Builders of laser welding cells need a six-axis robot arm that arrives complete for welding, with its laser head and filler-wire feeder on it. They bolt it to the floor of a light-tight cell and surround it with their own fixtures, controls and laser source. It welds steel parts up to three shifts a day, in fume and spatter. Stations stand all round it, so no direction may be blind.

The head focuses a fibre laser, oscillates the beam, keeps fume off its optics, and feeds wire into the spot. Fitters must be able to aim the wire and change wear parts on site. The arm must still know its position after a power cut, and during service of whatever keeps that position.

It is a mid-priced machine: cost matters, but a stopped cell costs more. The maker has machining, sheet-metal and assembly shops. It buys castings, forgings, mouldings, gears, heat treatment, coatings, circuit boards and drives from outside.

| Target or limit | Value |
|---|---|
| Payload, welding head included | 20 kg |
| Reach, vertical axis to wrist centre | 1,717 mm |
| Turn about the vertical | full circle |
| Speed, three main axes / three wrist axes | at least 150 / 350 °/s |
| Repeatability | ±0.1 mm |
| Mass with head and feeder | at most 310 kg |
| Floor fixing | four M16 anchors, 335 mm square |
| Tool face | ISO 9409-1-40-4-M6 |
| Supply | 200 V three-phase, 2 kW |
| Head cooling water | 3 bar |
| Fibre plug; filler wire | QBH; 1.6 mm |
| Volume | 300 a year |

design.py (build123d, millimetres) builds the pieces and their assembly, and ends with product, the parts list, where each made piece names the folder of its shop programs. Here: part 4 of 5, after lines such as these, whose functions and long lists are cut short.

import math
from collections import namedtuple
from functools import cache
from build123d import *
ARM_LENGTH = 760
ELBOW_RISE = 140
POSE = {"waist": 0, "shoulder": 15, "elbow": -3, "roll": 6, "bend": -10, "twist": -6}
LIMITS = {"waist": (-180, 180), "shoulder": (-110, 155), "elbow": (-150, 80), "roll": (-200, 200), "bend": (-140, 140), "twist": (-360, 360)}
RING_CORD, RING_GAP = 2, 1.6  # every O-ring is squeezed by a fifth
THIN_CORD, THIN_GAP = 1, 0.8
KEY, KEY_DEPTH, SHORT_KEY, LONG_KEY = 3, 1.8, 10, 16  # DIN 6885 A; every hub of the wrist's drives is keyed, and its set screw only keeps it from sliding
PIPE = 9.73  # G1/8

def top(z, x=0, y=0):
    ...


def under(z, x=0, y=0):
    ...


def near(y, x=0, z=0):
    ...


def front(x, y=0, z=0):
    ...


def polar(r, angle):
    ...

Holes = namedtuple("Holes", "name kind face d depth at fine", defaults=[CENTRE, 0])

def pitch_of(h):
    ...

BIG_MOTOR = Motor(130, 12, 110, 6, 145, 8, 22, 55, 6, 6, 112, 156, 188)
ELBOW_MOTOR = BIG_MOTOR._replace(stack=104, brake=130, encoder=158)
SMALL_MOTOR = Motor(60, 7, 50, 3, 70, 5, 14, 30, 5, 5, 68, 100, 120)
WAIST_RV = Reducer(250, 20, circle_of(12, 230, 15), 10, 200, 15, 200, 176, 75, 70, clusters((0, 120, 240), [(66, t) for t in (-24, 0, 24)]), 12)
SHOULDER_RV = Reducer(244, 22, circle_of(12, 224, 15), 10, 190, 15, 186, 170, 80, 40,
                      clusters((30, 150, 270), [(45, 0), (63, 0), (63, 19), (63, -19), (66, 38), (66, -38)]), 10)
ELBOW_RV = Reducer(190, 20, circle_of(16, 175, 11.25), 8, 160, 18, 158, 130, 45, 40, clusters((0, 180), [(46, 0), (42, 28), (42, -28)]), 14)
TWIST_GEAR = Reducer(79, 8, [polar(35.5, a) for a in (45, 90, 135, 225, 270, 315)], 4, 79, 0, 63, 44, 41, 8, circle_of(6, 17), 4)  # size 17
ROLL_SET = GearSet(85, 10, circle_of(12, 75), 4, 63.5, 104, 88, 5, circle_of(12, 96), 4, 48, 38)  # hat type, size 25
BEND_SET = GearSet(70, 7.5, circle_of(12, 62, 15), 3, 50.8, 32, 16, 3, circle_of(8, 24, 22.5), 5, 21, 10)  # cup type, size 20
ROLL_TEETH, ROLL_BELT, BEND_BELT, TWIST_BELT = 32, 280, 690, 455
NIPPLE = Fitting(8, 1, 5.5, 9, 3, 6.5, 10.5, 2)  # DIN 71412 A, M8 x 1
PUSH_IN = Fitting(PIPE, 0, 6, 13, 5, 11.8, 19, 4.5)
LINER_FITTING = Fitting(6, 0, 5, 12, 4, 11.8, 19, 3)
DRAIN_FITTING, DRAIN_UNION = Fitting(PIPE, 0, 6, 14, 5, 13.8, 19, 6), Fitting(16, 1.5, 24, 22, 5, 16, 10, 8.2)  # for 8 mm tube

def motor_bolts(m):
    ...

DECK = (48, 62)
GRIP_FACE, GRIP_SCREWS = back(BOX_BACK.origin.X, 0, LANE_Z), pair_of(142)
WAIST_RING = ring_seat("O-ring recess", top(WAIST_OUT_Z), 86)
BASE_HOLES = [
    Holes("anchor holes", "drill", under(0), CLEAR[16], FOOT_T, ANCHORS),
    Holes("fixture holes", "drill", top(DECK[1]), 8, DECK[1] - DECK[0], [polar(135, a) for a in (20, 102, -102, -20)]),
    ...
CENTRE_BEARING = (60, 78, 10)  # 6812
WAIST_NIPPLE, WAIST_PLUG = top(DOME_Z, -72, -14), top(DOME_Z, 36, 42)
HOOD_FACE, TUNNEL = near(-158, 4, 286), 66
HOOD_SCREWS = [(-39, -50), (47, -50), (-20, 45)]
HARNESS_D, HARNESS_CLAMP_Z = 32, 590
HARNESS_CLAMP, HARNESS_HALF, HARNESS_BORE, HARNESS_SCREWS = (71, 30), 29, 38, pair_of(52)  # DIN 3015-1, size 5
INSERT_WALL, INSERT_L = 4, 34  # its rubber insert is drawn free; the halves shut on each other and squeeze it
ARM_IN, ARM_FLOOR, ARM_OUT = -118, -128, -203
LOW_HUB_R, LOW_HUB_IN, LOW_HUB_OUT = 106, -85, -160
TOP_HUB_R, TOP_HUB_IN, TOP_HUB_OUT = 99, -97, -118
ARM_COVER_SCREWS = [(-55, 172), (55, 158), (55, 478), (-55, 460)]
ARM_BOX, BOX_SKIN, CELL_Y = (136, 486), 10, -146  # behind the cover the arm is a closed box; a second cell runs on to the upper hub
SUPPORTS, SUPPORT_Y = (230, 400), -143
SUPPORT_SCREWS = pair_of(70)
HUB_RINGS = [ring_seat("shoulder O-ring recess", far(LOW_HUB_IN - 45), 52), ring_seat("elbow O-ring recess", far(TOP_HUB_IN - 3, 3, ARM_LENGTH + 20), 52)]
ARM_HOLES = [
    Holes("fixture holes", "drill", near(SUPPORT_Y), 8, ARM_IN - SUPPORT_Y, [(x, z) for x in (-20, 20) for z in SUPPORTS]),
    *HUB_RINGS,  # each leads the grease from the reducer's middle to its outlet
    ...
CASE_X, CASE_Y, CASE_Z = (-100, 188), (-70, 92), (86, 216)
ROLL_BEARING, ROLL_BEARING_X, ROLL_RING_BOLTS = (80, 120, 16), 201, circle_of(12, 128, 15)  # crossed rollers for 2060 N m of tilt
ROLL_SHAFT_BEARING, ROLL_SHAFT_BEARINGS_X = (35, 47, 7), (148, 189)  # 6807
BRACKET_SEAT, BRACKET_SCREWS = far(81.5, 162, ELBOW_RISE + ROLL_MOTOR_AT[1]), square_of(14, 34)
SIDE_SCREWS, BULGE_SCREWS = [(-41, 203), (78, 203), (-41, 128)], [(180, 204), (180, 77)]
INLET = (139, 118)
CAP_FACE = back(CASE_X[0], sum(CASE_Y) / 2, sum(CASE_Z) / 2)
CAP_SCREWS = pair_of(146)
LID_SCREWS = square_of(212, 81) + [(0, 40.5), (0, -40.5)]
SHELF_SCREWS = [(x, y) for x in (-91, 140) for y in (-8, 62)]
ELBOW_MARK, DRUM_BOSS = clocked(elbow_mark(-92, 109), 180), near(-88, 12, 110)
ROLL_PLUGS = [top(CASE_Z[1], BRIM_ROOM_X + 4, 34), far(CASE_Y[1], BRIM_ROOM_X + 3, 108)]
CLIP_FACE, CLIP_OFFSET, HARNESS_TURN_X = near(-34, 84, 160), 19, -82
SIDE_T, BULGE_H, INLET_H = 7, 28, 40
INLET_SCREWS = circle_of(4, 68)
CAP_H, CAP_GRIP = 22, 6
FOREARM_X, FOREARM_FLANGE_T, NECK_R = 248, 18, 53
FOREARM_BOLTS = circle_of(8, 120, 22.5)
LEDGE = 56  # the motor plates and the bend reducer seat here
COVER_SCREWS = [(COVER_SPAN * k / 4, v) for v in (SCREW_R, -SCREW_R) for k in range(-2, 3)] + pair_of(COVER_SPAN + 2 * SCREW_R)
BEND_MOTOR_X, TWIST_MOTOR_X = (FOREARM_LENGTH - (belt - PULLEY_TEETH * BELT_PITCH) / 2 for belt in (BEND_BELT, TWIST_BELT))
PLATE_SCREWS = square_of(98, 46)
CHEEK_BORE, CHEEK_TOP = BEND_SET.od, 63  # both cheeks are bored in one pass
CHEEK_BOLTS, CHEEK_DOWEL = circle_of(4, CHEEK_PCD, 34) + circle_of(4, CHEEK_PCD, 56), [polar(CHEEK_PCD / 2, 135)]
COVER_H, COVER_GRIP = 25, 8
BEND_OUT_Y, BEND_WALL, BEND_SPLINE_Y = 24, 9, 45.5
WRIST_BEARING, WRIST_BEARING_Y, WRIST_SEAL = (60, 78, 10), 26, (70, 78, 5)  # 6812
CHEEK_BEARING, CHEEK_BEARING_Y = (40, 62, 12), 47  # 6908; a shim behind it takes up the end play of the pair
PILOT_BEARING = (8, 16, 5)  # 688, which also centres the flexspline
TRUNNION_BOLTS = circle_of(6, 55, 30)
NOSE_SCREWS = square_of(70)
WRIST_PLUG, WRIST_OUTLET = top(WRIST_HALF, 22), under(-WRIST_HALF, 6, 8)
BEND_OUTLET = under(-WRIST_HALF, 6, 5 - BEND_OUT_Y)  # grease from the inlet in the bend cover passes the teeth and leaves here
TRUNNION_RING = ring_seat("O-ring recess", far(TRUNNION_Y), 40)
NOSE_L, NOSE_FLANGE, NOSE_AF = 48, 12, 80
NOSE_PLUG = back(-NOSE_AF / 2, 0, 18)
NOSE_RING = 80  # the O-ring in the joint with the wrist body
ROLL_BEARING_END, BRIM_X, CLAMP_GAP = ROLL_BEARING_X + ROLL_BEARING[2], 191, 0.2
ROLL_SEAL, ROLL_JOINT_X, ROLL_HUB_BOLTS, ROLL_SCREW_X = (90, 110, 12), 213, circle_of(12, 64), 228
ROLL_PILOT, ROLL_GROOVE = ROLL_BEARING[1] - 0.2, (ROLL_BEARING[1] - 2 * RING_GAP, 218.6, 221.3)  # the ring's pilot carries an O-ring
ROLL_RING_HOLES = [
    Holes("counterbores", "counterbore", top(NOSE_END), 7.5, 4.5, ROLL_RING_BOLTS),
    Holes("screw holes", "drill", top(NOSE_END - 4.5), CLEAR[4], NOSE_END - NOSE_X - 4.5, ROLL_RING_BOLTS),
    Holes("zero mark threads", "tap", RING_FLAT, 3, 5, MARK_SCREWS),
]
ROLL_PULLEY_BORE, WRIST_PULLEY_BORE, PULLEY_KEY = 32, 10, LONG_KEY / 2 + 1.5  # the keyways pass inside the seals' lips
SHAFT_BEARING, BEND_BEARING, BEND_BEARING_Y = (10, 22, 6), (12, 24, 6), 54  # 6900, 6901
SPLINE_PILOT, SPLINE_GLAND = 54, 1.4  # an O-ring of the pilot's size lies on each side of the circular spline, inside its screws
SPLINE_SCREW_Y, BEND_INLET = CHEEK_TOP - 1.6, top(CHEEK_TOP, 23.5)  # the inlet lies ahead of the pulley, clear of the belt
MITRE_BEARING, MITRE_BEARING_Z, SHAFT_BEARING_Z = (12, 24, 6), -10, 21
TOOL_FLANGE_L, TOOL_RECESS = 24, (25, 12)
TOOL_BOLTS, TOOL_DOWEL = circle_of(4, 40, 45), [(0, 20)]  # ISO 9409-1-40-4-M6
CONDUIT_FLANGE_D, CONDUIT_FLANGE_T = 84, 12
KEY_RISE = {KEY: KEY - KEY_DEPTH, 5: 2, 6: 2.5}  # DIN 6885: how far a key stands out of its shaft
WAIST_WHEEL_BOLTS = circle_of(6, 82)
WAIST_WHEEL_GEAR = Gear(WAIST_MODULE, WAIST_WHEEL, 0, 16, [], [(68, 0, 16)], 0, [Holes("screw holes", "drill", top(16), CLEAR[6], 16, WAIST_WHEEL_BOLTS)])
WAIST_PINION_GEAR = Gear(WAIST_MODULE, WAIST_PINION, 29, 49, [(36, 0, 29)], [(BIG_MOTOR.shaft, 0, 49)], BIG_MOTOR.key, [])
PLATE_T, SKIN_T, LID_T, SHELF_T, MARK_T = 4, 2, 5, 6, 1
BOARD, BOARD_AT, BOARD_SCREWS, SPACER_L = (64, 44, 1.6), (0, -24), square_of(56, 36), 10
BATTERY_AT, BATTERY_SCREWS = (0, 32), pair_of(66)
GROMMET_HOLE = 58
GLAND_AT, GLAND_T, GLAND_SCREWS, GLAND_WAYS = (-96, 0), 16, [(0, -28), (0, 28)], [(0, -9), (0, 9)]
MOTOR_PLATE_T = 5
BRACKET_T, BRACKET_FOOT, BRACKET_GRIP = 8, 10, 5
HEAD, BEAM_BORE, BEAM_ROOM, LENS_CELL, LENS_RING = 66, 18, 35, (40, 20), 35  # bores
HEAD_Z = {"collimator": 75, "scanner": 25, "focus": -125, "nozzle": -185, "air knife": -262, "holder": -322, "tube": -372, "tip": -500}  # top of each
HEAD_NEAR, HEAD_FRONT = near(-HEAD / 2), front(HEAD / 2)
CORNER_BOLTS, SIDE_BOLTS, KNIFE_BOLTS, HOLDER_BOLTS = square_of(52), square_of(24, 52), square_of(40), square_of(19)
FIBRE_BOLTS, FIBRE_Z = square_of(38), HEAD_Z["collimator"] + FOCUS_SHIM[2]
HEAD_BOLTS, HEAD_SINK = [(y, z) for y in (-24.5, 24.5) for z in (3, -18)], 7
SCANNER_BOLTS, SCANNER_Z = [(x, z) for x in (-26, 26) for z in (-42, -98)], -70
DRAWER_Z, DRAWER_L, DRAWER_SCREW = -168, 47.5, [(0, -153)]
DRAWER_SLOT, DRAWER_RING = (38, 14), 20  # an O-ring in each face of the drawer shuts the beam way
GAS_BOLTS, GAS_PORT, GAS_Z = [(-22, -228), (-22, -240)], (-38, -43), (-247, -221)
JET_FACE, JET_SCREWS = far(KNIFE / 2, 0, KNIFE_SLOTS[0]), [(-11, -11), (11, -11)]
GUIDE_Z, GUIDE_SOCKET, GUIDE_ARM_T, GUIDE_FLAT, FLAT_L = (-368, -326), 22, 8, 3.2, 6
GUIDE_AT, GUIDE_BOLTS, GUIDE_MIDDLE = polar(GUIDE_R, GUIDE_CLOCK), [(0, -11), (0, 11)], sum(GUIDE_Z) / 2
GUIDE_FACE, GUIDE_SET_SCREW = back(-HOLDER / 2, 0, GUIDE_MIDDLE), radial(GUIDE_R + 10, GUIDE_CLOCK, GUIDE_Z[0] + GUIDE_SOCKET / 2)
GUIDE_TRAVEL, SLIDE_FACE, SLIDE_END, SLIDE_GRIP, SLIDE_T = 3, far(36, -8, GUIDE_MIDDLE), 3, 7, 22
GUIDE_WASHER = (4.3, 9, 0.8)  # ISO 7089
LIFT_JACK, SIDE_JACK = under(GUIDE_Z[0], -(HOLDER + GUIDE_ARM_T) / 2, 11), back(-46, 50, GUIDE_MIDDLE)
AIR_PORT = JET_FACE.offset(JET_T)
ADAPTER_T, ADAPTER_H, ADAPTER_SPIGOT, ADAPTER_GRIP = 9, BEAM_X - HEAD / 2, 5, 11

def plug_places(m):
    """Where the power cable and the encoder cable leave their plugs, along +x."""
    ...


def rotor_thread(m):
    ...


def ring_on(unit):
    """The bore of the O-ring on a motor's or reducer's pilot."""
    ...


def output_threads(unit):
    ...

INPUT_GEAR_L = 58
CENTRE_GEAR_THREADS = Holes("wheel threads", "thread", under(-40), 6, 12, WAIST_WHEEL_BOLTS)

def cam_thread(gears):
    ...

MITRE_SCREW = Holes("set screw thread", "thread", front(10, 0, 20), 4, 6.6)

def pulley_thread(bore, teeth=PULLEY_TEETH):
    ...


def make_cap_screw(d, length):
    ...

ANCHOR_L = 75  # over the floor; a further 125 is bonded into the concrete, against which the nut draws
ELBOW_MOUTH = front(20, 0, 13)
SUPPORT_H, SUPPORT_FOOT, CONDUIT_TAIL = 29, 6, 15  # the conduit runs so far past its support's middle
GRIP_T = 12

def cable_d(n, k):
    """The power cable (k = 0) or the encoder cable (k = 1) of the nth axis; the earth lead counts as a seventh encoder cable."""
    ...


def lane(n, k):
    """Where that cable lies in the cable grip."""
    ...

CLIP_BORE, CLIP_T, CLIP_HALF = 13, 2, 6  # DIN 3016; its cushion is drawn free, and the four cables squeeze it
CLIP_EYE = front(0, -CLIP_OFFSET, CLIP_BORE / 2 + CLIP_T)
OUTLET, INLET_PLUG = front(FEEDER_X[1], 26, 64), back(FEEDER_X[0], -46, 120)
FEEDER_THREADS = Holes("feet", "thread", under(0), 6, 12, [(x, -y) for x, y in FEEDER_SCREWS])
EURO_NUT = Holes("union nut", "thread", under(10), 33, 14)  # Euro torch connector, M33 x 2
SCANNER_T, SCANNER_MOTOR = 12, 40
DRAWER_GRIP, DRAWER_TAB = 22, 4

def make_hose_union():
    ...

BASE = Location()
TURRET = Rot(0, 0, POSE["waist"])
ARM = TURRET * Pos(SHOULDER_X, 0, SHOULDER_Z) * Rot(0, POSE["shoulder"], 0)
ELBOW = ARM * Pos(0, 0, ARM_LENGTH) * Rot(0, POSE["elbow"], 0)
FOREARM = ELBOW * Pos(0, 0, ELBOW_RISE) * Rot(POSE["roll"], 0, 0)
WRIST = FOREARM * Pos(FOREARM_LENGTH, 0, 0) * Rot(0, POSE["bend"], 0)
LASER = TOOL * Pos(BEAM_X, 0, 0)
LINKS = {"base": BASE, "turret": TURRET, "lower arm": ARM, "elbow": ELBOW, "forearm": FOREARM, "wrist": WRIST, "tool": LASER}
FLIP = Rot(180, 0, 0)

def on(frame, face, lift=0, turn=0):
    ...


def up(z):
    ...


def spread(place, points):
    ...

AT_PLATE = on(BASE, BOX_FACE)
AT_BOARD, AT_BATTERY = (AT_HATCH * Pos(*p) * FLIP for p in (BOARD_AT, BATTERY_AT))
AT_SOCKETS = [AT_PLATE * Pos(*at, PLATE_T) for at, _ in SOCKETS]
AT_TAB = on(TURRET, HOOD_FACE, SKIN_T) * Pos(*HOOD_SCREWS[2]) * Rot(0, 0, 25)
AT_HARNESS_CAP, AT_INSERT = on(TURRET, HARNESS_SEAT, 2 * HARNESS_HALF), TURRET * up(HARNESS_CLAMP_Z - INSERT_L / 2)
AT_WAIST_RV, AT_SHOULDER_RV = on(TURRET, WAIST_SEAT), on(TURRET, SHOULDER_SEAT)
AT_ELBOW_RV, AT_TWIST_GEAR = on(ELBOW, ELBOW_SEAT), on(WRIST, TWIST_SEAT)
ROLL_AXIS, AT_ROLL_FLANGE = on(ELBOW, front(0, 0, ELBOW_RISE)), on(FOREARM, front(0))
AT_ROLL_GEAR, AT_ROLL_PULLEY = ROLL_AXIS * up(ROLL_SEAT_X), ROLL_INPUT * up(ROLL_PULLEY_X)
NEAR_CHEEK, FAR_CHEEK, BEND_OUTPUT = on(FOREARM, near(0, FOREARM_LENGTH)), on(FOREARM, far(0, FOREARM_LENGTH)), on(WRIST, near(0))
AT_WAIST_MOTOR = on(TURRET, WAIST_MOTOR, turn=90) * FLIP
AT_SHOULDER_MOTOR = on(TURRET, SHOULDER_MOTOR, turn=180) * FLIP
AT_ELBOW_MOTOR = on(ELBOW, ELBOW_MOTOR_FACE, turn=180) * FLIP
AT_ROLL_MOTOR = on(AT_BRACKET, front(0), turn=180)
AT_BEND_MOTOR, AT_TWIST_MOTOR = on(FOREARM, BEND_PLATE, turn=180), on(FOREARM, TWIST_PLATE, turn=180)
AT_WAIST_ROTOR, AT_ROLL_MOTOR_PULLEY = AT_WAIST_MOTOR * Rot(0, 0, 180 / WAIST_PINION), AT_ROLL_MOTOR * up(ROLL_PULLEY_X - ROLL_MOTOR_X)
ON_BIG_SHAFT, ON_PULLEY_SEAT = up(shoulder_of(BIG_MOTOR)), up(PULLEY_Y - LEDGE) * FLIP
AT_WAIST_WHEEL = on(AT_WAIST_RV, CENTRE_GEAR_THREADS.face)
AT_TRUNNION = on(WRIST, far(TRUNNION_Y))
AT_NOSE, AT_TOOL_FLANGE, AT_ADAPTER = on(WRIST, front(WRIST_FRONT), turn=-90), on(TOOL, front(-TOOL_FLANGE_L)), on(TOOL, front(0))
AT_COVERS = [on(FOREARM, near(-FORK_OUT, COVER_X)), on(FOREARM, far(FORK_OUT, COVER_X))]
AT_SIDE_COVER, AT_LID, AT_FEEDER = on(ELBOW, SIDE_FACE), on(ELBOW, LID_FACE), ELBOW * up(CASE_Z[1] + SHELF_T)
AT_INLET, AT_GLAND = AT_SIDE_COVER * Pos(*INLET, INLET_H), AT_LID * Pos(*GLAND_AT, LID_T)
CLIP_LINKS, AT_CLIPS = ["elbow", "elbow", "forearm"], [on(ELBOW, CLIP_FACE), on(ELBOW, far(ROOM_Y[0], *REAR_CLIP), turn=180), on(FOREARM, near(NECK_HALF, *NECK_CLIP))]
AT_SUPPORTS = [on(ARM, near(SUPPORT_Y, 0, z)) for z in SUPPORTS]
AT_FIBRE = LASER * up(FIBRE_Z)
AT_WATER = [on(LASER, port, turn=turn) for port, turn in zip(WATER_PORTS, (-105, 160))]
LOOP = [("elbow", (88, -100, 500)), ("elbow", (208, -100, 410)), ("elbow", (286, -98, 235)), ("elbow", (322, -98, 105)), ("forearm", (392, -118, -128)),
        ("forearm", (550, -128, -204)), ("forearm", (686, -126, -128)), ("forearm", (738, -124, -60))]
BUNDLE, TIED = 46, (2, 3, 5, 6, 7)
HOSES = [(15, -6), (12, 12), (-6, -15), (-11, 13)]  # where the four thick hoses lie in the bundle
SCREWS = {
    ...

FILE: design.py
    "Board screw": ("base", 3, 6, spread(AT_BOARD * up(SPACER_L + BOARD[2]), BOARD_SCREWS)),
    "Battery screw": ("base", 3, 6, spread(AT_BATTERY * up(3), BATTERY_SCREWS)),
    "Guard screw": ("base", 6, 12, [p for h in BASE_HOLES[-2:] for p in spread(on(BASE, h.face, PLATE_T), h.at)]),
    "Waist case screw": ("turret", 10, 35, spread(AT_WAIST_RV * up(WAIST_RV.flange), WAIST_RV.bolts)),
    "Waist wheel screw": ("waist input", 6, 25, spread(AT_WAIST_WHEEL * up(WAIST_WHEEL_GEAR.z1), WAIST_WHEEL_BOLTS)),
    "Waist pinion screw": ("waist rotor", 6, 20, [AT_WAIST_ROTOR * ON_BIG_SHAFT * up(WAIST_PINION_GEAR.z1 + PLATE_T)]),
    "Waist grease plug": ("turret", 6, 10, [on(TURRET, WAIST_PLUG)]),
    "Shoulder case screw": ("turret", 10, 40, spread(AT_SHOULDER_RV * up(SHOULDER_RV.flange), SHOULDER_RV.bolts)),
    "Shoulder input screw": ("shoulder rotor", 6, 25, [AT_SHOULDER_MOTOR * ON_BIG_SHAFT * up(INPUT_GEAR_L)]),
    "Cable plate screw": ("turret", 5, 12, spread(on(TURRET, HOOD_FACE, SKIN_T), HOOD_SCREWS[:2]) + [AT_TAB * up(SKIN_T)]),
    "Harness clamp screw": ("turret", 6, 70, spread(AT_HARNESS_CAP, HARNESS_SCREWS)),
    "Shoulder hub screw": ("lower arm", 10, 45, spread(on(ARM, near(LOW_HUB_OUT)), SHOULDER_RV.out_bolts)),
    "Elbow hub screw": ("lower arm", 14, 40, spread(on(ARM, near(TOP_HUB_OUT, 0, ARM_LENGTH)), ELBOW_RV.out_bolts)),
    "Hub grease plug": ("lower arm", 6, 10, [on(ARM, h.face) for h in ARM_HOLES if "grease" in h.name]),
    "Harness cover screw": ("lower arm", 6, 12, spread(on(ARM, near(ARM_OUT), SKIN_T), ARM_COVER_SCREWS)),
    "Support screw": ("lower arm", 5, 16, [p for at in AT_SUPPORTS for p in spread(at * up(SUPPORT_FOOT), SUPPORT_SCREWS)]),
    "Elbow case screw": ("elbow", 8, 35, spread(AT_ELBOW_RV * up(ELBOW_RV.flange), ELBOW_RV.bolts)),
    "Elbow input screw": ("elbow rotor", 6, 25, [AT_ELBOW_MOTOR * ON_BIG_SHAFT * up(INPUT_GEAR_L)]),
    "Roll case screw": ("elbow", 4, 16, spread(AT_ROLL_GEAR * up(ROLL_SET.width), ROLL_SET.bolts)),

    "Bearing ring screw": ("elbow", 4, 16, spread(on(ROLL_AXIS, ROLL_RING_HOLES[1].face), ROLL_RING_BOLTS)),
    "Roll grease plug": ("elbow", 6, 8, [on(ELBOW, face) for face in ROLL_PLUGS]),
    "Bracket screw": ("elbow", 5, 16, spread(on(ELBOW, BRACKET_SEAT, BRACKET_GRIP), BRACKET_SCREWS)),
    "Cable clip screw": (CLIP_LINKS, 5, 10, [at * up(CLIP_T) for at in AT_CLIPS]),
    "Gland screw": ("elbow", 5, 20, spread(AT_GLAND * up(GLAND_T), GLAND_SCREWS)),
    "Gauge cap screw": ("elbow", 6, 10, [on(ELBOW, DRUM_BOSS)]),
    "Lid screw": ("elbow", 5, 16, spread(AT_LID * up(LID_T), LID_SCREWS)),
    "Side cover screw": ("elbow", 5, 16, spread(AT_SIDE_COVER * up(SIDE_T - 1), SIDE_SCREWS + BULGE_SCREWS)),
    "Conduit flange screw": ("elbow", 5, 20, spread(AT_INLET * up(CONDUIT_FLANGE_T), INLET_SCREWS)),
    "Rear cap screw": ("elbow", 5, 16, spread(on(ELBOW, CAP_FACE, CAP_GRIP), CAP_SCREWS)),
    "Feeder plate screw": ("elbow", 6, 16, spread(AT_FEEDER, SHELF_SCREWS)),
    "Roll output screw": ("forearm", 4, 12, spread(on(AT_ROLL_FLANGE, under(BRIM_X - ROLL_SET.out_t)), ROLL_SET.out_bolts)),
    "Roll flange screw": ("forearm", 5, 25, spread(AT_ROLL_FLANGE * up(ROLL_SCREW_X), ROLL_HUB_BOLTS)),
    "Forearm screw": ("forearm", 6, 30, spread(on(FOREARM, front(FOREARM_X + FOREARM_FLANGE_T)), FOREARM_BOLTS)),
    "Bend spline screw": ("forearm", 3, 20, spread(NEAR_CHEEK * up(SPLINE_SCREW_Y), BEND_SET.bolts)),
    "Bend case screw": ("forearm", 4, 16, spread(NEAR_CHEEK * up(CHEEK_TOP), CHEEK_BOLTS)),
    "Cheek screw": ("forearm", 4, 16, spread(FAR_CHEEK * up(CHEEK_TOP), CHEEK_BOLTS)),
    "Bend inlet plug": ("forearm", 5, 8, [on(NEAR_CHEEK, BEND_INLET)]),
    "Bend plate screw": ("forearm", 4, 12, spread(AT_BEND_MOTOR * up(MOTOR_PLATE_T), PLATE_SCREWS)),
    "Twist plate screw": ("forearm", 4, 12, spread(AT_TWIST_MOTOR * up(MOTOR_PLATE_T), PLATE_SCREWS)),
    "Forearm cover screw": ("forearm", 4, 16, [p for at in AT_COVERS for p in spread(at * up(COVER_GRIP), COVER_SCREWS)]),
    "Bend output screw": ("wrist", 5, 12, spread(BEND_OUTPUT * up(BEND_OUT_Y + BEND_SET.out_t), BEND_SET.out_bolts)),
    "Trunnion screw": ("wrist", 4, 12, spread(AT_TRUNNION * up(5), TRUNNION_BOLTS)),
    "Twist case screw": ("wrist", 4, 16, spread(AT_TWIST_GEAR * up(TWIST_GEAR.flange), TWIST_GEAR.bolts)),
    "Nose screw": ("wrist", 4, 20, spread(AT_NOSE * up(NOSE_FLANGE), NOSE_SCREWS)),
    "Wrist grease plug": ("wrist", 6, 8, [on(WRIST, WRIST_PLUG), on(WRIST, WRIST_OUTLET), on(WRIST, BEND_OUTLET), on(AT_NOSE, NOSE_PLUG)]),
    "Tool flange screw": ("tool", 4, 16, spread(AT_ADAPTER * up(-TOOL_RECESS[1]), TWIST_GEAR.out_bolts)),
    "Adapter screw": ("tool", 6, 20, spread(AT_ADAPTER * up(ADAPTER_GRIP), TOOL_BOLTS)),
    "Head screw": ("tool", 6, 70, spread(on(LASER, HEAD_FRONT, -HEAD_SINK), HEAD_BOLTS)),
    "Collimator screw": ("tool", 5, 20, spread(on(LASER, top(HEAD_Z["scanner"]), 10), CORNER_BOLTS)),
    "Focus block screw": ("tool", 5, 20, spread(on(LASER, under(HEAD_Z["focus"]), 10), CORNER_BOLTS)),
    "Nozzle block screw": ("tool", 5, 20, spread(on(LASER, under(HEAD_Z["nozzle"]), 10), SIDE_BOLTS)),
    "Air knife screw": ("tool", 4, 20, spread(on(LASER, under(HEAD_Z["air knife"]), 12), KNIFE_BOLTS)),
    "Holder screw": ("tool", 4, 20, spread(on(LASER, under(HEAD_Z["holder"]), 14), HOLDER_BOLTS)),
    "Fibre socket screw": ("tool", 4, 16, spread(AT_FIBRE * up(4), FIBRE_BOLTS)),
    "Scanner screw": ("tool", 5, 20, spread(on(LASER, HEAD_NEAR, SCANNER_T), SCANNER_BOLTS)),
    "Drawer screw": ("tool", 4, 12, spread(on(LASER, HEAD_FRONT, DRAWER_TAB), DRAWER_SCREW)),
    "Air jet screw": ("tool", 4, 16, spread(on(LASER, AIR_PORT), JET_SCREWS)),
    "Guide arm screw": ("tool", 4, 14, spread(on(LASER, GUIDE_FACE, GUIDE_ARM_T + GUIDE_WASHER[2]), GUIDE_BOLTS)),
    "Guide block screw": ("tool", 5, 16, spread(on(LASER, SLIDE_FACE, SLIDE_GRIP), GUIDE_BOLTS)),
    "Lift jack screw": ("tool", 4, 50, [on(LASER, LIFT_JACK, 50 + GUIDE_Z[0] - HEAD_Z["holder"])]),
    "Gas block screw": ("tool", 4, 30, spread(on(LASER, HEAD_NEAR, 20), GAS_BOLTS)),
}
MOTORS = {"Waist": ("turret", BIG_MOTOR, AT_WAIST_MOTOR), "Shoulder": ("turret", BIG_MOTOR, AT_SHOULDER_MOTOR), "Elbow": ("elbow", ELBOW_MOTOR, AT_ELBOW_MOTOR),
          "Roll": ("elbow", SMALL_MOTOR, AT_ROLL_MOTOR), "Bend": ("forearm", SMALL_MOTOR, AT_BEND_MOTOR), "Twist": ("forearm", SMALL_MOTOR, AT_TWIST_MOTOR)}
SCREWS |= {f"{axis} motor screw": (link, m.screw, {"Roll": 16, "Bend": 12, "Twist": 12}.get(axis, 25), spread(at * up(-m.flange) * FLIP, motor_bolts(m)))
           for axis, (link, m, at) in MOTORS.items()}

COPIES = {}  # the parts list: for each piece, the body and the place of every copy


def fit(name, body, piece, *places):
    """Places copies of a piece on a body, or each on its own body, and enters them in the parts list."""
    COPIES.setdefault(name, []).extend(zip(body if isinstance(body, list) else [body] * len(places), places))
    return [place * piece for place in places]


def screws(name):
    body, d, length, places = SCREWS[name]
    return fit(name, body, make_cap_screw(d, length), *places)


def grub(place, z, shaft, length, key=KEY):
    """The place of a radial set screw whose tip bears on a shaft's key."""
    return on(place, front(shaft / 2 + KEY_RISE[key] + length, 0, z))


# ================================================================ bill of materials
BLUE = "#1553b0 paint"
IRON, DUCTILE_IRON, CAST_LIGHT, LIGHT = "cast iron", "ductile iron", "aluminium A356", "aluminium 6061-T6"
MILD, CARBON_STEEL, GEAR_STEEL = "mild steel S235", "steel C45", "alloy steel 42CrMo4"
MADE = {
    (IRON, BLUE): ["Base", "Turret", "Lower arm"],
    (CAST_LIGHT, BLUE): ["Elbow housing", "Side cover", "Rear cap", "Forearm", "Forearm cover"],
    (LIGHT, BLUE): ["Wrist body", "Wrist nose", "Conduit flange", "Motor lid"],
    (MILD, BLUE): ["Connector plate", "Battery hatch", "Guard", "Cable plate", "Cable tab", "Harness cover"],
    (MILD, "zinc steel"): ["Motor plate", "Pinion washer", "Stop cover"],
    (GEAR_STEEL, "blackened steel"): ["Waist wheel", "Waist pinion", "Trunnion", "Cross shaft", "Tool flange", "Waist cable tube", "Wire guide", "Roll shaft", "Bend shaft"],
    (DUCTILE_IRON, "blackened steel"): ["Stop dog"],
    (CARBON_STEEL, BLUE): ["Roll flange", "Roll bearing ring"],
    (CARBON_STEEL, "blackened steel"): ["Roll hub", "Bend sleeve", "Bend cover", "Cheek cap"],
    (LIGHT, "aluminium"): ["Roll motor bracket", "Feeder plate", "Head adapter", "Collimator block", "Scanner block", "Focus block", "Nozzle block", "Gas block"],
    ("brass C360", "#6f5545 brass"): ["Air knife", "Air jet", "Nozzle holder"],
    (LIGHT, "#6f5545 aluminium"): ["Guide arm", "Guide block"],
    ("copper", "#5b4034 copper"): ["Nozzle"],
    ("stainless steel 304", "stainless steel"): ["Zero mark", "Elbow pointer"],
    ("acetal (POM)", "white plastic"): ["Roll cable tube"],
    ("rubber", "black rubber"): ["Stop buffer"],
    ("FR4", "green plastic"): ["Battery board"],
}
PAINTED_SCREWS = ("hub", "cover", "cap", "Forearm", "Conduit flange", "Cable plate", "Guard", "Nose", "grease", "Lid", "Shoulder case")


def threads(h, male=False):
    return [{"male": male, "d": h.d, "pitch": pitch_of(h), "from": list(h.face.from_local_coords(p)), "to": list(h.face.offset(-h.depth).from_local_coords(p))}
            for p in h.at]


def stud(d, length, z=0, fine=0):
    return threads(Holes("stud", "thread", top(z), d, length, fine=fine), True)


def stud_of(fitting):
    return stud(fitting.d, fitting.length, fine=fitting.fine)


def unit(bought, material, parts):
    """The parts of one bought unit, each as (finish, grams) or (finish, grams, threads)."""
    return {name: {"bought": bought, "material": material, **dict(zip(("finish", "grams", "threads"), facts))} for name, facts in parts.items()}


def bill():
    pieces = {name: {"folder": name.lower().replace(" ", "_"), "material": material, "finish": finish} for (material, finish), names in MADE.items() for name in names}
    for name, (_, d, length, _) in SCREWS.items():
        pieces[name] = {"bought": f"ISO4762 M{d}x{length}", **({"finish": BLUE} if any(word in name for word in PAINTED_SCREWS) else {})}
    ratings = {BIG_MOTOR: ("2 kW, 9.5 N m, 5000 rpm at most", 10000), ELBOW_MOTOR: ("0.9 kW, 5.4 N m, 5000 rpm at most", 7500),
               SMALL_MOTOR: ("400 W, 1.27 N m, 6000 rpm at most", 1600)}
    for axis, (_, m, _) in MOTORS.items():
        rating, grams = ratings[m]
        pieces |= unit(f"AC servo motor 200 V {rating}, frame {m.frame}, with 24 V brake, absolute encoder and plugs, {axis.lower()} axis", "steel", {
            f"{axis} motor stator": ("#3a3836 paint", 0.55 * grams), f"{axis} motor brake": ("#55524e paint", 0.17 * grams),
            f"{axis} motor encoder": ("black plastic", 0.03 * grams), f"{axis} motor rotor": ("bright steel", 0.25 * grams, threads(rotor_thread(m)))})
    for axis, rv, bought, third, grams in (
            ("Waist", WAIST_RV, "hollow cycloidal reducer 100C, 36.75 to 1, 980 N m", ("centre gear", 1300, threads(CENTRE_GEAR_THREADS)), (7200, 11000)),
            ("Shoulder", SHOULDER_RV, "cycloidal reducer 110E, 161 to 1, 1078 N m", ("input gear", 330), (6400, 10700)),
            ("Elbow", ELBOW_RV, "cycloidal reducer 40E, 121 to 1, 412 N m", ("input gear", 330), (3600, 5400))):
        pieces |= unit(bought, "alloy steel", {f"{axis} reducer case": (BLUE, grams[0]), f"{axis} reducer carrier": ("grey steel", grams[1], threads(output_threads(rv))),
                                               f"{axis} reducer {third[0]}": ("bright steel", *third[1:])})
        pieces[f"{axis} O-ring"] = {"bought": f"ORING {ring_on(rv):g}x{RING_CORD}"}
    for axis, gears, bought, grams in (("Roll", ROLL_SET, "hat type component set 25, 80 to 1, 63 N m", 480),
                                       ("Bend", BEND_SET, "high-torque cup type component set 20, 80 to 1, 44 N m", 280)):
        pieces |= unit("strain wave reducer, " + bought, "alloy steel", {
            f"{axis} circular spline": ("grey steel", 0.4 * grams), f"{axis} flexspline": ("bright steel", 0.2 * grams),
            f"{axis} wave generator": ("bright steel", 0.4 * grams, threads(cam_thread(gears)))})
    pieces |= unit("strain wave reducer, high-torque unit 17 with input shaft, 50 to 1, 21 N m", "alloy steel", {
        "Twist reducer housing": ("grey steel", 385), "Twist wave generator": ("bright steel", 105),
        "Twist flexspline": ("bright steel", 210, threads(output_threads(TWIST_GEAR)))})
    for name, kind, sizes, grams in (
            ("Centre", "ball bearing 6812 C3", CENTRE_BEARING, 105), ("Roll", "crossed roller bearing, 42.1 kN static", ROLL_BEARING, 700),
            ("Roll shaft", "ball bearing 6807 C3", ROLL_SHAFT_BEARING, 30), ("Wrist", "ball bearing 6812 C4", WRIST_BEARING, 105),
            ("Cheek", "sealed ball bearing 6908-2RS", CHEEK_BEARING, 110), ("Pilot", "ball bearing 688 C3", PILOT_BEARING, 4),
            ("Mitre", "ball bearing 6901 C3", MITRE_BEARING, 11), ("Bend", "ball bearing 6901 C3", BEND_BEARING, 11),
            ("Shaft", "sealed ball bearing 6900-2RS C3", SHAFT_BEARING, 10)):
        pieces |= unit(kind + ", {} x {} x {}".format(*sizes), "bearing steel",
                       {f"{name} bearing inner ring": ("bright steel", 0.4 * grams), f"{name} bearing outer ring": ("bright steel", 0.6 * grams)})
    standard = {"Anchor stud": f"ROD M16x{ANCHOR_L}", "Anchor washer": "ISO7089 M16", "Anchor nut": "ISO4032 M16",
                "Motor O-ring": f"ORING {ring_on(BIG_MOTOR):g}x{RING_CORD}",
                "Feeder screw": "ISO10642 M6x16", "Key set screw": "ISO4026 M3x5", "Pulley set screw": "ISO4026 M3x8", "Mitre set screw": "ISO4026 M4x5",
                "Nozzle set screw": "ISO4026 M4x16", "Guide set screw": "ISO4026 M4x6", "Cam set screw": "ISO4026 M4x5", "Roll pulley set screw": "ISO4026 M3x6",
                "Stop cover screw": "ISO10642 M6x16", "Side jack screw": "ISO4026 M4x16", "Guide washer": "ISO7089 M4", "Bend dowel": "ISO2338 5x14",
                "Spline O-ring": f"ORING {SPLINE_PILOT}x{THIN_CORD}", "Nose O-ring": f"ORING {NOSE_RING}x{THIN_CORD}",
                "Zero mark screw": "ISO7380 M3x4", "Tool dowel": "ISO2338 6x12", "Twist dowel": "ISO2338 4x10", "Stack dowel": "ISO2338 4x10",
                "Head dowel": "ISO2338 6x16", "Forearm dowel": "ISO2338 6x16"}
    standard |= {f"{name} O-ring": f"ORING {bore}x{RING_CORD}"
                 for name, bore in (("Waist carrier", WAIST_RING.d - 2 * RING_CORD), ("Hub", HUB_RINGS[0].d - 2 * RING_CORD),
                                    ("Trunnion", TRUNNION_RING.d - 2 * RING_CORD), ("Lens", LENS_RING), ("Drawer", DRAWER_RING), ("Roll", ROLL_GROOVE[0]))}
    pieces |= {name: {"bought": bought} for name, bought in standard.items()}
    for bought, material, parts in (
            ("industrial connector size 24 B, bulkhead housing, earthed frame and hood, modules for 9 poles of 40 A, 12 of 16 A and 12 of 10 A, 250 V", "aluminium",
             {"Power socket": ("grey paint", 290), "Power hood": ("grey paint", 380)}),
            ("industrial connector size 10 B, bulkhead housing with 42-pole signal insert, earth contact and hood, 250 V 10 A", "aluminium",
             {"Connector socket": ("grey paint", 170), "Connector hood": ("grey paint", 230)}),
            ("hardened dowel pin DIN 6325, 25 x 80", "steel", {"Stop pin": ("bright steel", 308)}),
            (f"parallel key DIN6885 A {KEY} x {KEY} x {SHORT_KEY}, steel C45", "steel", {"Gear key": ("bright steel", 0.66)}),
            (f"parallel key DIN6885 A {KEY} x {KEY} x {LONG_KEY}, steel C45", "steel", {"Pulley key": ("bright steel", 1.1)}),
            ("push-in fitting G1/8, 8 mm tube, straight", "brass", {"Drain fitting": ("nickel", 17, stud_of(DRAIN_FITTING))}),
            ("bulkhead push-in union M16 x 1.5, 8 mm tube, with blanking plug", "brass", {"Drain union": ("nickel", 38, stud_of(DRAIN_UNION))}),
            ("shim rings DIN 988, 50 x 62, to suit", "steel", {"Cheek shim": ("bright steel", 8)}),
            ("shim rings DIN 988, 25 x 35, to suit", "steel", {"Focus shim": ("bright steel", 7)}),
            ("serrated lock washer DIN 6798 A, M6", "spring steel", {"Earth washer": ("zinc steel", 0.4)}),
            ("split cable entry gland for two leads with their plugs on", "PA6", {"Cable gland": ("black plastic", 45)}),
            (f"rubber-cushioned P-clip DIN 3016, {CLIP_BORE} mm, band {2 * CLIP_HALF} wide", "steel", {"Cable clip": ("black rubber", 7)}),
            ("push-in straight union, 10 mm tube", "PBT-GF30", {"Hose union": ("#d2d2d4 plastic", 12)}),
            ("push-in straight union, 10 mm tube, black", "PBT-GF30", {"Black hose union": ("black plastic", 12)}),
            ("hexagon standoff M3 x 10, male-female", "brass", {"Board spacer": ("brass", 2, stud(3, PLATE_T) + threads(Holes("", "thread", top(SPACER_L), 3, 7)))}),
            ("primary encoder battery pack 3.6 V, two ER14505 cells in a holder with lead and plug", "ABS", {"Battery pack": ("black plastic", 50)}),
            ("rotary shaft seal 50 x 72 x 8, type A, nbr", "rubber", {"Tube seal": ("black rubber", 37)}),
            ("rotary shaft seal 50 x 72 x 8, type A, fkm", "rubber", {"Flange seal": ("black rubber", 37)}),
            ("rotary shaft seal 90 x 110 x 12, type A, nbr", "rubber", {"Roll seal": ("black rubber", 72)}),
            ("rotary shaft seal 12 x 22 x 7, type A, fkm", "rubber", {"Shaft seal": ("black rubber", 4.2)}),
            ("rotary shaft seal 12 x 22 x 4, type A, fkm", "rubber", {"Bend seal": ("black rubber", 2.6)}),
            ("rotary shaft seal 35 x 44 x 7, type A, fkm", "rubber", {"Roll shaft seal": ("black rubber", 9)}),
            ("rotary shaft seal 70 x 78 x 5, nbr", "rubber", {"Wrist seal": ("black rubber", 10)}),
            ("eye bolt DIN580 M16, 700 kg", "forged steel C15E", {"Eye bolt": (BLUE, 273, stud(16, 27))}),
            ("straight cone-head lubricating nipple, M8 x 1", "steel", {"Grease nipple": ("zinc steel", 4.4, stud_of(NIPPLE))}),
            ("split strain relief strip, cord grip for thirteen cables", "PA6", {"Cable grip": ("black plastic", 55)}),
            (f"block clamp DIN 3015-1, size 5, bore {HARNESS_BORE}, a pair of halves", "aluminium",
             {"Harness clamp base": ("aluminium", 110), "Harness clamp cap": ("aluminium", 110)}),
            (f"slit rubber clamp insert for a {HARNESS_D} mm bundle, nbr, 60 Shore A", "rubber", {"Harness clamp insert": ("black rubber", 18)}),
            ("bare ring terminal 6 mm2, M6", "copper, tinned", {"Earth lug": ("tin", 2.1)}),
            (f"rubber grommet for a {GROMMET_HOLE} mm hole, {SKIN_T} mm panel", "rubber", {"Conduit grommet": ("black rubber", 9)}),
            ("split keeper ring for corrugated conduit 46", "PA6",
             {"Conduit keeper": ("black plastic", 3)}),  # it is drawn shut, and its rib and the conduit's grooves smooth
            ("conduit support with retaining rib, for corrugated conduit 46", "PA6", {"Conduit support": ("black plastic", 25)}),
            ("four-roll filler feeder unit with gear motor 50 V 100 W and Euro outlet", "ABS", {
                "Feeder case": ("#232324 plastic", 1700, threads(FEEDER_THREADS) + threads(EURO_NUT._replace(face=OUTLET.offset(24)), True)),
                "Feeder door": ("#d9482b plastic", 400), "Feeder drive": ("grey steel", 2400)}),
            ("Euro plug unit of the filler liner, with its sleeve", "PA6",
             {"Liner plug": ("black plastic", 250, threads(EURO_NUT)), "Liner sleeve": ("#d2d2d4 plastic", 40)}),
            ("timing pulley T5, 20 teeth, 10 mm belt, bore 14, keyway", "aluminium 6061", {"Motor pulley": ("aluminium", 30, threads(pulley_thread(SMALL_MOTOR.shaft)))}),
            ("timing pulley T5, 20 teeth, 10 mm belt, bore 10, keyway", "aluminium 6061", {"Wrist pulley": ("aluminium", 34, threads(pulley_thread(WRIST_PULLEY_BORE)))}),
            ("timing pulley T5, 32 teeth, 10 mm belt, bore 14, keyway, no flanges", "aluminium 6061",
             {"Roll motor pulley": ("aluminium", 92, threads(pulley_thread(SMALL_MOTOR.shaft, ROLL_TEETH)))}),
            ("timing pulley T5, 32 teeth, 10 mm belt, bore 32, keyway", "aluminium 6061",
             {"Roll pulley": ("aluminium", 58, threads(pulley_thread(ROLL_PULLEY_BORE, ROLL_TEETH)))}),
            (f"timing belt T5, 10 wide, endless, {ROLL_BELT} long", "rubber", {"Roll belt": ("black rubber", 7)}),
            (f"timing belt T5, 10 wide, endless, {BEND_BELT} long", "rubber", {"Bend belt": ("black rubber", 17)}),
            (f"timing belt T5, 10 wide, endless, {TWIST_BELT} long", "rubber", {"Twist belt": ("black rubber", 11)}),
            ("hardened mitre bevel gear, module 1.25, 20 teeth, bore 10, keyway", "steel", {"Mitre gear": ("grey steel", 31, threads(MITRE_SCREW))}),
            ("push-in reducing coupling, 10 to 6 mm tube", "PBT-GF30", {"Hose coupling": ("black plastic", 14)}),
            ("shaft circlip DIN 471 10 x 1", "spring steel", {"Shaft circlip": ("blackened steel", 0.4)}),
            ("collimating lens cell, fused silica, 30 mm, f 50", "glass", {"Collimating lens": ("clear", 45)}),
            ("focus lens cell, fused silica, 30 mm, f 375", "glass", {"Focus lens": ("clear", 45)}),
            ("protective window drawer, fused silica", "aluminium", {"Window drawer": ("#1a56c4 paint", 110)}),
            ("beam oscillating unit with scanner motor 24 V 50 W", "aluminium",
             {"Scanner mount": ("aluminium", 280), "Scanner motor": ("#38383a paint", 450), "Scanner cap": ("#ddd6c2 plastic", 40)}),
            ("QBH fibre connector, water-cooled socket and plug with interlock", "stainless steel", {
                "Fibre socket": ("stainless steel", 200), "Fibre lock ring": ("#1668c8 paint", 90), "Fibre boot": ("#cfc6b2 plastic", 30),
                "Fibre plug": ("stainless steel", 250)}),
            ("jointed gas hose 1/4 inch with nozzle and G1/8 nipple", "acetal (POM)", {
                "Gas hose": ("#1b5c9c plastic", 30), "Gas nozzle": ("#e0622e plastic", 2), "Gas nipple": ("#e0622e plastic", 3, stud(PIPE, 9, 9))}),
            ("push-in pneumatic fitting M6, 6 mm tube, straight, 10 bar", "brass", {"Liner fitting": ("nickel", 11, stud_of(LINER_FITTING))}),
            ("push-in elbow G1/8, 6 mm tube, swivelling, for water, 10 bar", "brass", {"Water elbow": ("nickel", 19, stud_of(PUSH_IN))}),
            ("blanking plug M6 with sealing ring", "brass", {"Water plug": ("nickel", 3, stud(6, 5))}),
            ("push-in pneumatic fitting G1/8, 6 mm tube, straight, 10 bar", "brass", {"Push-in fitting": ("nickel", 14, stud_of(PUSH_IN))})):
        pieces |= unit(bought, material, parts)
    for name in ("Roll belt", "Bend belt", "Twist belt", "Shaft circlip"):
        pieces[name]["flexible"] = True
    return pieces


def bodies():
    groups = {}
    for name, copies in COPIES.items():
        for k, (body, _) in enumerate(copies):
            groups.setdefault(body, []).append(f"{name}-{k + 1}")
    return groups


# ================================================================ joints
def point(frame, p=(0, 0, 0)):
    return [round(v, 4) for v in (frame * Pos(*p)).position]


def heading(frame, d=(0, 0, 1)):
    return [round(v, 7) for v in ((frame * Pos(*d)).position - frame.position).normalized()]


def hinge(name, parent, child, frame, axis=(0, 0, 1)):
    joint = {"name": name, "type": "hinge", "on": parent, "moves": child, "at": point(frame), "axis": heading(frame, axis)}
    return joint | ({"range": [limit - POSE[name] for limit in LIMITS[name]]} if name in LIMITS else {})


# ================================================================ order of assembly
def named(*names):
    """Copies by name: a piece's name stands for all its copies."""
    return [c for n in names for c in ([f"{n}-{k + 1}" for k in range(len(COPIES[n]))] if n in COPIES else [n])]


def place_of(copy):
    name, _, k = copy.rpartition("-")
    return COPIES[name][int(k) - 1][1]


def put(*names, way=(0, 0, 1), frame=None, travel=60):
    """Copies that come in together, along an axis of the first of them or of a frame."""
    copies = named(*names)
    return [{"put": copies, "from": heading(frame or place_of(copies[0]), way), "travel": travel}]


def each(*names, travel=40):
    """Copies that come in along their own axes, those that share a direction in one step."""
    steps = []
    for name in names:
        ways = {}
        for copy in named(name):
            ways.setdefault(tuple(round(v, 3) + 0 for v in heading(place_of(copy))), []).append(copy)
        steps += [s for copies in ways.values() for s in put(*copies, travel=SCREWS[name][2] + 5 if name in SCREWS else travel)]
    return steps


def round_about(name, frame, lift):
    """Copies under an overhang: they come in toward a frame's z axis, then along it."""
    steps = []
    for copy in named(name):
        x, y, _ = (frame.inverse() * place_of(copy)).position
        steps.append({"put": [copy], "path": [[lift * v for v in heading(frame)], [150 * v for v in heading(frame, (x, y, 0))]]})
    return steps


def group(name, steps, frame, way, travel):
    return [{"group": name, "steps": steps}, {"put": ["@" + name], "from": heading(frame, way), "travel": travel}]


def moves_in(frame, *moves):
    return [list(Vector(heading(frame, move)) * Vector(move).length) for move in moves]


def steered(name, steps, frame, *moves):
    """A group that comes in by several straight moves, given from its place outward."""
    return [{"group": name, "steps": steps}, {"put": ["@" + name], "path": moves_in(frame, *moves)}]

def order():
    down = (0, 0, -1)

    def motor(axis):
        return put(*(f"{axis} motor {part}" for part in ("stator", "rotor", "brake", "encoder")), way=down)

    def bearing(name, k=1, **how):
        return put(f"{name} bearing inner ring-{k}", f"{name} bearing outer ring-{k}", **how)

    def main_drive(axis, k, seat, at):
        reducer = put(f"{axis} reducer case", f"{axis} reducer carrier") + put(f"{axis} O-ring", way=down)
        geared = motor(axis) + each(f"Motor O-ring-{k}", f"{axis} reducer input gear", f"{axis} input screw", travel=70)
        return (group(f"{axis} reducer", reducer, seat, (0, 0, 1), 80) + each(f"{axis} case screw")
                + group(f"{axis} motor", geared, at, down, 160) + each(f"{axis} motor screw"))

    def belt_drive(axis, k, at):
        mounted = motor(axis) + each(f"Motor plate-{k}", f"{axis} motor screw") + put(f"Motor pulley-{k}", way=down) + each(f"Key set screw-{k}")
        return (group(f"{axis} motor", mounted, at, (0, 0, 1), 160) + each(f"{axis} plate screw", f"Pulley key-{k}")
                + put(f"Wrist pulley-{k}", way=down) + each(f"Pulley set screw-{k}") + put(f"{axis} belt", travel=30))

    waist_reducer = (put("Waist reducer case", "Waist reducer carrier", "Waist reducer centre gear") + put("Waist O-ring", way=down)
                     + each("Waist wheel", "Waist wheel screw") + bearing("Centre"))
    turret = put("Turret") + put("Stop pin", way=down) + group("waist reducer", waist_reducer, BASE, down, 120) + each("Waist case screw")
    roll_input = (put("Roll shaft") + each("Gear key-3") + put("Roll wave generator", way=down) + each("Cam set screw-1") + bearing("Roll shaft", 1, way=down)
                  + bearing("Roll shaft", 2))
    roll_reducer = (put("Roll hub") + put("Roll shaft seal-2") + put("Roll flexspline", way=down) + each("Roll output screw")
                    + group("roll input", roll_input, ROLL_AXIS, down, 60) + bearing("Roll"))
    roll_motor = motor("Roll") + put("Roll motor bracket", way=(1, 0, 0)) + each("Roll motor screw", "Roll motor pulley", "Key set screw-3", travel=60)
    # The roll belt hangs on the roll pulley first. The motor comes in from the side behind it, and its flangeless pulley goes forward into the loop.
    roll_belt = (each("Pulley key-3") + put("Roll pulley", way=down, travel=250) + each("Roll pulley set screw") + put("Roll belt", way=down, travel=30)
                 + steered("roll motor", roll_motor, ELBOW, (-15, 0, 0), (0, 110, 0)) + each("Bracket screw"))
    elbow = (put("Elbow housing") + main_drive("Elbow", 3, AT_ELBOW_RV, AT_ELBOW_MOTOR) + each("Roll shaft seal-1", "Roll circular spline", "Roll case screw", travel=90)
             + group("roll reducer", roll_reducer, ELBOW, (1, 0, 0), 120) + group("bearing ring", put("Roll bearing ring") + put("Roll O-ring", way=down), ELBOW, (1, 0, 0), 40)
             + each("Bearing ring screw") + put("Roll seal", way=down) + group("roll flange", each("Roll flange", "Forearm dowel"), ELBOW, (1, 0, 0), 40)
             + each("Roll flange screw", "Roll grease plug") + roll_belt
             + put("Roll cable tube", way=down, travel=170))
    # The clips go round the cables once these are pulled in: two from the elbow's open rear, and one through the forearm's finger window.
    clips = ([s for k in (1, 2) for s in put(f"Cable clip-{k}", way=(-1, 0, 0), frame=ELBOW, travel=200)]
             + [{"put": ["Cable clip-3"], "path": moves_in(FOREARM, (34, 0, 0), (0, 70, 0))}] + each("Cable clip screw"))
    bend_input = (put("Bend shaft") + bearing("Bend") + each("Gear key-1") + put("Bend wave generator") + put("Shaft circlip-2", way=down) + each("Cam set screw-2"))
    bend_reducer = (each("Bend sleeve", "Spline O-ring-1", "Bend dowel", travel=60) + put("Bend flexspline", way=down) + each("Bend output screw")
                    + put("Bend circular spline", way=down) + group("bend input", bend_input, NEAR_CHEEK, (0, 0, 1), 60)
                    + each("Spline O-ring-2", "Bend cover", "Bend spline screw", "Bend case screw", "Bend inlet plug") + put("Bend seal", way=down))
    trunnion = (put("Trunnion") + put("Shaft seal") + group("cross shaft", put("Cross shaft") + bearing("Mitre", travel=70), AT_TRUNNION, down, 80)
                + bearing("Shaft") + put("Shaft circlip-1") + each("Gear key-2") + put("Mitre gear-1", way=down) + each("Mitre set screw-1"))
    twist_reducer = (put("Twist reducer housing", "Twist wave generator", "Twist flexspline") + each("Gear key-4") + put("Mitre gear-2", way=down)
                     + each("Mitre set screw-2"))
    wire_guide = (put("Guide block") + each("Liner fitting") + put("Wire guide", way=down) + each("Guide set screw") + put("Guide arm", way=(0, -1, 0))
                  + each("Guide block screw", "Side jack screw"))
    connectors = put("Connector plate") + put("Power socket", "Power hood") + put("Connector socket", "Connector hood") + each("Connector screw")
    hatch = put("Battery hatch") + each("Board spacer", "Battery board", "Board screw", "Battery pack", "Battery screw")
    feeder = put("Feeder case", "Feeder door", "Feeder drive") + put("Liner plug", "Liner sleeve") + put("Feeder plate", way=down) + each("Feeder screw")

    def stacked(k, block, screw, way=down):
        return put(f"Stack dowel-{2 * k + 1}", f"Stack dowel-{2 * k + 2}", way=way) + put(block, way=way) + each(screw)

    head = (put("Scanner block") + each("Collimating lens", "Lens O-ring-1") + stacked(0, "Collimator block", "Collimator screw", (0, 0, 1))
            + each("Focus lens", "Lens O-ring-2") + stacked(1, "Focus block", "Focus block screw") + stacked(2, "Nozzle block", "Nozzle block screw")
            + stacked(3, "Air knife", "Air knife screw") + stacked(4, "Nozzle holder", "Holder screw") + put("Nozzle", way=down)
            + each("Nozzle set screw", "Air jet", "Air jet screw", "Focus shim")
            + put("Scanner mount", "Scanner motor", "Scanner cap", way=(0, -1, 0)) + put("Gas block", way=(0, -1, 0))
            + group("drawer", put("Window drawer") + each("Drawer O-ring"), LASER, (1, 0, 0), 60) + put("Fibre socket", "Fibre lock ring", "Fibre boot", "Fibre plug")
            + each("Scanner screw", "Drawer screw", "Gas block screw", "Fibre socket screw", "Push-in fitting", "Water plug", "Water elbow")
            + group("wire guide", wire_guide, LASER, (-1, 0, 0), 50) + each("Guide washer", "Guide arm screw", "Lift jack screw")
            + put("Gas nipple", "Gas hose", "Gas nozzle", way=down, travel=15))
    return (put("Base") + put("Waist cable tube", way=down, travel=250) + put("Stop buffer", "Stop dog", frame=BASE, travel=140) + each("Buffer screw")
            + put("Stop cover", travel=140) + each("Stop cover screw", "Drain fitting", "Drain union", travel=70) + put("Waist carrier O-ring", travel=180)
            + group("turret", turret, BASE, (0, 0, 1), 180) + each("Waist carrier screw") + put("Tube seal", way=down, travel=30)
            + each("Grease nipple-1", "Grease nipple-2", "Waist grease plug", "Eye bolt")
            + group("waist motor", motor("Waist") + each("Motor O-ring-1", "Waist pinion", "Pinion washer", "Waist pinion screw", travel=70), BASE, (0, 0, 1), 120)
            + each("Waist motor screw")
            + main_drive("Shoulder", 2, AT_SHOULDER_RV, AT_SHOULDER_MOTOR) + each("Cable plate", "Conduit grommet", "Cable tab", "Cable plate screw")
            + group("lower arm", put("Lower arm") + each("Hub O-ring", travel=60), ARM, (0, -1, 0), 60) + each("Shoulder hub screw")
            + group("elbow", elbow + each("Gauge cap screw"), ELBOW, (0, 1, 0), 60) + each("Elbow hub screw", "Hub grease plug", "Grease nipple-3")
            + put("Forearm", way=(1, 0, 0)) + round_about("Forearm screw", AT_ROLL_FLANGE, 40)
            + group("wrist body", put("Wrist body") + bearing("Pilot") + bearing("Wrist") + put("Wrist seal", way=down), WRIST, (1, 0, 0), 110) + bend_reducer
            + each("Trunnion O-ring") + group("trunnion", trunnion, WRIST, (0, 1, 0), 80) + each("Trunnion screw") + bearing("Cheek")
            + each("Cheek shim", "Cheek cap", "Cheek screw")
            + group("twist reducer", twist_reducer, WRIST, (1, 0, 0), 60) + each("Twist case screw", "Nose O-ring", "Wrist nose", "Nose screw", travel=50)
            + put("Flange seal", way=down) + each("Twist dowel", "Tool flange", "Tool flange screw", "Wrist grease plug")
            + belt_drive("Bend", 1, AT_BEND_MOTOR) + belt_drive("Twist", 2, AT_TWIST_MOTOR)
            + each("Cable grip", "Cable grip screw", "Earth washer", "Earth lug", "Earth screw", travel=120)
            + [s for part in ("base", "insert", "cap") for s in put(f"Harness clamp {part}", frame=AT_HARNESS_CAP)] + each("Harness clamp screw")
            + clips + each("Motor lid", "Lid screw", "Cable gland", "Gland screw")
            + group("connector plate", connectors, AT_PLATE, (0, 0, 1), 60) + each("Connector plate screw") + group("battery hatch", hatch, AT_PLATE, (0, 0, 1), 60)
            + each("Hatch screw", "Guard", "Guard screw", "Conduit support", "Support screw", "Harness cover", "Harness cover screw", "Side cover", "Side cover screw",
                   "Conduit keeper", "Conduit flange", "Conduit flange screw", "Rear cap", "Rear cap screw", "Forearm cover", "Forearm cover screw")
            + each("Zero mark", "Elbow pointer", "Zero mark screw", travel=20)
            + put("Anchor stud", way=down, travel=80) + round_about("Anchor washer", BASE, 60) + round_about("Anchor nut", BASE, 60)
            + group("feeder", feeder, ELBOW, (0, 0, 1), 40) + each("Feeder plate screw", "Tool dowel", "Head adapter", "Adapter screw", "Head dowel")
            + group("laser head", head, LASER, (1, 0, 0), 60) + each("Head screw")
            + put("Hose coupling", way=(0, -1, 0)) + put("Hose union", "Black hose union", way=(0, -1, 0)))


# ================================================================ cables and hoses
def via(link, p, d, frame=None):
    frame = frame or LINKS[link]
    return [link, point(frame, p), heading(frame, d)]


def draped(*stations):
    """A run through (link, point) or (link, point, direction); without a direction it heads midway between the way from the station before and the way to the one after."""
    places = [Vector(point(LINKS[s[0]], s[1])) for s in stations]
    ways = [(b - a).normalized() for a, b in zip(places, places[1:])]
    return [via(*s) if len(s) > 2 else [s[0], list(p), list((a + b).normalized())] for s, p, a, b in zip(stations, places, ways[:1] + ways, ways + ways[-1:])]


def beside(run, a, b):
    """A run that keeps the offset (a, b) from another, as a strand does in a bundle."""
    side, out = Vector(1, 0, 0), []
    for link, p, d in run:
        side = (side - Vector(d) * side.dot(Vector(d))).normalized()
        out.append([link, list(Vector(p) + side * a + Vector(d).cross(side) * b), d])
    return out


def cable(d, finish, through):
    return {"d": d, "finish": finish, "through": through}


def tie(station):
    """A cable tie round the hose bundle."""
    link, p, d = station
    frame = Plane(Vector(p), z_dir=Vector(d)).location
    return cable(3, "white plastic", [via(link, (*polar(BUNDLE / 2, a), 0), (*polar(1, a + 90), 0), frame) for a in range(0, 361, 60)])


def union_place(hose, station, share):
    (_, start, leaving), (_, end, arriving) = beside(draped(*LOOP), *HOSES[hose])[station:station + 2]
    run = Edge.make_spline([Vector(start), Vector(end)], [Vector(leaving), Vector(arriving)])
    return Plane(run @ share, z_dir=run % share).location


def unions(name, places):
    return fit(name, [LOOP[station][0] for _, station, _ in places], make_hose_union(), *(union_place(*u) for u in places))


def conduit_run():
    """From the lower arm's tunnel to the elbow it bows out over 555 mm: at elbow -50, where these lie 459 apart, it still bends by three diameters."""
    y = SUPPORT_Y - SUPPORT_H
    x, z = HOOD_FACE.origin.X, HOOD_FACE.origin.Z
    ends = [("lower arm", (0, y, at + past), (0, 0, 1)) for at, past in zip(SUPPORTS, (CONDUIT_TAIL, -CONDUIT_TAIL))]
    return draped(("turret", (x, -120, z), (0, -1, 0)), ("turret", (x, -163, z), (0, -1, 0)), ("turret", (70, -234, 312)), ("lower arm", (32, -232, -112)),
                  ("lower arm", (32, -216, -10)), ("lower arm", (4, y - 5, 125), (-0.1, 0.16, 1)), *ends,
                  ("lower arm", (-2, y - 1, ARM_BOX[1]), (-0.1, -0.06, 1)), ("lower arm", (-3, -208, 575), (0.19, -0.57, 0.8)),
                  ("lower arm", (37, -259, 650), (0.45, -0.57, 0.69)), ("elbow", (105, -285, -12), (0.59, 0.2, 0.78)), ("elbow", (145, -213, 87), (-0.06, 0.78, 0.63)),
                  ("elbow", (INLET[0], -126, INLET[1]), (0, 1, 0)), ("elbow", (INLET[0], -92, INLET[1]), (0, 1, 0)))


# Radius and angle of each power cable and each encoder cable in the harness at the waist
STRANDS = ([(10, -142), (10, 142), (11, 0), (13, -69), (3, 0), (13, 69)], [(13, -98), (13, 98), (13, -40), (7, -80), (7, 80), (13, 40), (2, 180)])
ARCH_R, ARCH_ANGLES = 48, ((146, 88, 4), (152, 65, 4))  # over the clamp they turn toward the waist motor, the shoulder motor or the hood's tunnel
WAIST_BENDS = (40, 150, 150), (22, 270, 90)  # radius, swing about the plug and sweep of the last bend of the waist motor's two cables


def up_the_waist(n, k, start):
    """From a connector through the cable grip, free up the waist's axis to the harness clamp, and over an arch."""
    angle, strand = ARCH_ANGLES[k][min(n, 2)], (*polar(*STRANDS[k][n]), 0)
    gripped = [via("base", (lane(n, k), 0, z), (0, 0, -1), on(BASE, GRIP_FACE)) for z in (GRIP_T + 2, -2)]
    rising = [via("base", strand, (1, 0, 0), BASE * Pos(-38, 0, 10)), via("base", strand, (0, 0, 1), BASE * up(DECK[0]))]
    arch = [AT_INSERT * Rot(0, 0, angle) * Pos(ARCH_R, 0, INSERT_L) * Rot(0, turn, 0) * Pos(-ARCH_R, 0, 0) * Rot(0, 0, -angle) for turn in range(0, 181, 45)]
    return [start, *gripped, *rising, *(via("turret", strand, (0, 0, 1), at) for at in (AT_INSERT, *arch))]


def in_conduit(n, k, a, b):
    """From its arch down beside the pedestal, through the hood's tunnel, and at (a, b) along the conduit."""
    falling = [Pos(70, 5, 550) * Rot(0, 200, 0), Pos(46, 0, 340) * Rot(0, 186, 0), Pos(20, -52, HOOD_FACE.origin.Z) * Rot(-90, 200, 0)]
    return [via("turret", (*polar(*STRANDS[k][n]), 0), (0, 0, 1), TURRET * at) for at in falling] + beside(conduit_run(), a, -b)


def through_the_roll(a, b):
    """At (a, b) in the bundle: back through the elbow's clips, round a half turn, and free along the roll axis to the forearm's clip."""
    *rear, neck = ((LINKS[link].inverse() * at * CLIP_EYE.location).position for link, at in zip(CLIP_LINKS, AT_CLIPS))
    r = -rear[1].Y / 2
    turn = [ELBOW * Pos(HARNESS_TURN_X, -r, ELBOW_RISE) * Rot(0, 0, angle) for angle in range(180, -1, -30)]
    return [*(via("elbow", eye + (step, -a, b), (-1, 0, 0)) for eye in rear for step in (CLIP_HALF, -CLIP_HALF)),
            *(via("elbow", (0, r + a, b), (1, 0, 0), at) for at in turn), via("forearm", (262, a, b), (1, 0, 0)),
            *(via("forearm", neck + (step, a, b), (1, 0, 0)) for step in (-CLIP_HALF, CLIP_HALF + 3 + a))]


def motor_cable(axis, k):
    """The power and brake cable (k = 0) or the encoder cable (k = 1) of an axis, from its connector in the base to its plug."""
    link, m, at = MOTORS[axis]
    n, hand = list(MOTORS).index(axis), 1 - 2 * k
    run = up_the_waist(n, k, via("base", (0, (14 - 5 * k) * (2.5 - n) - 10 * (1 - k), -16), (0, 0, -1), AT_SOCKETS[k]))
    tip = plug_places(m)[k]
    end = [via(link, tip, (-1, 0, 0), at)]
    if axis == "Waist":
        r, swing, sweep = WAIST_BENDS[k]
        bend = [at * Pos(*tip) * Rot(swing, 0, 0) * Pos(0, r, 0) * Rot(0, 0, angle) for angle in range(sweep, -1, -30)]
        return run + [via("turret", (-58, -20, 380), (0, -0.1, -1))] * (1 - k) + [via(link, (0, -r, 0), (-1, 0, 0), place) for place in bend]
    if axis == "Shoulder":
        x, y, z = (TURRET.inverse() * at * Pos(*tip)).position
        return run + [via("turret", (x - 34 + 8 * k, y - 8 * k, z + 14), (1, 0.6 * k, -1))] + end
    run += in_conduit(n, k, *polar(16, 90 * n + 45 * k))
    if axis == "Elbow":
        x, _, z = (ELBOW.inverse() * AT_GLAND * Pos(*GLAND_WAYS[k])).position
        return run + [via("elbow", (105, -49 + 4 * hand, 159 + 7 * hand), (-1, 0.4, 0.9)), via("elbow", (x + 40, -40, z), (-1, 0.3, 0)),
                      via("elbow", (x, 0, z), (0, 1, 0)), via("elbow", (x, CASE_Y[1] + 28, z), (0, 1, 0)), via("elbow", (-75, 170, z - 25), (-1, 0, -0.6)),
                      via("elbow", (-tip[0] - 48, 112 + 36 * k, 48), (0, -0.4, -1))] + end
    if axis == "Roll":
        return run + [via("elbow", (100, -62, 146 + 3.5 * hand), (-1, 0.1, 0.2)), via(link, (tip[0] + 30, 0, tip[2]), (-1, 0, 0), at)] + end
    a, b = polar(cable_d(n, k) / math.sqrt(2), 180 * n - 90 * k + 135)
    run += through_the_roll(a, b)
    if axis == "Twist":
        run += [via("forearm", (x, y, -35.5), (1, 0, 0)) for x, y in ((BEND_MOTOR_X - 30, 20 + a), (BEND_MOTOR_X + 28, tip[2] + LEDGE - 10 * hand))]
    return run + end


def into_elbow(k):
    mouth = on(LASER.inverse() * AT_WATER[k], ELBOW_MOUTH)
    return "tool", point(mouth), heading(mouth, (0, 0, -1))
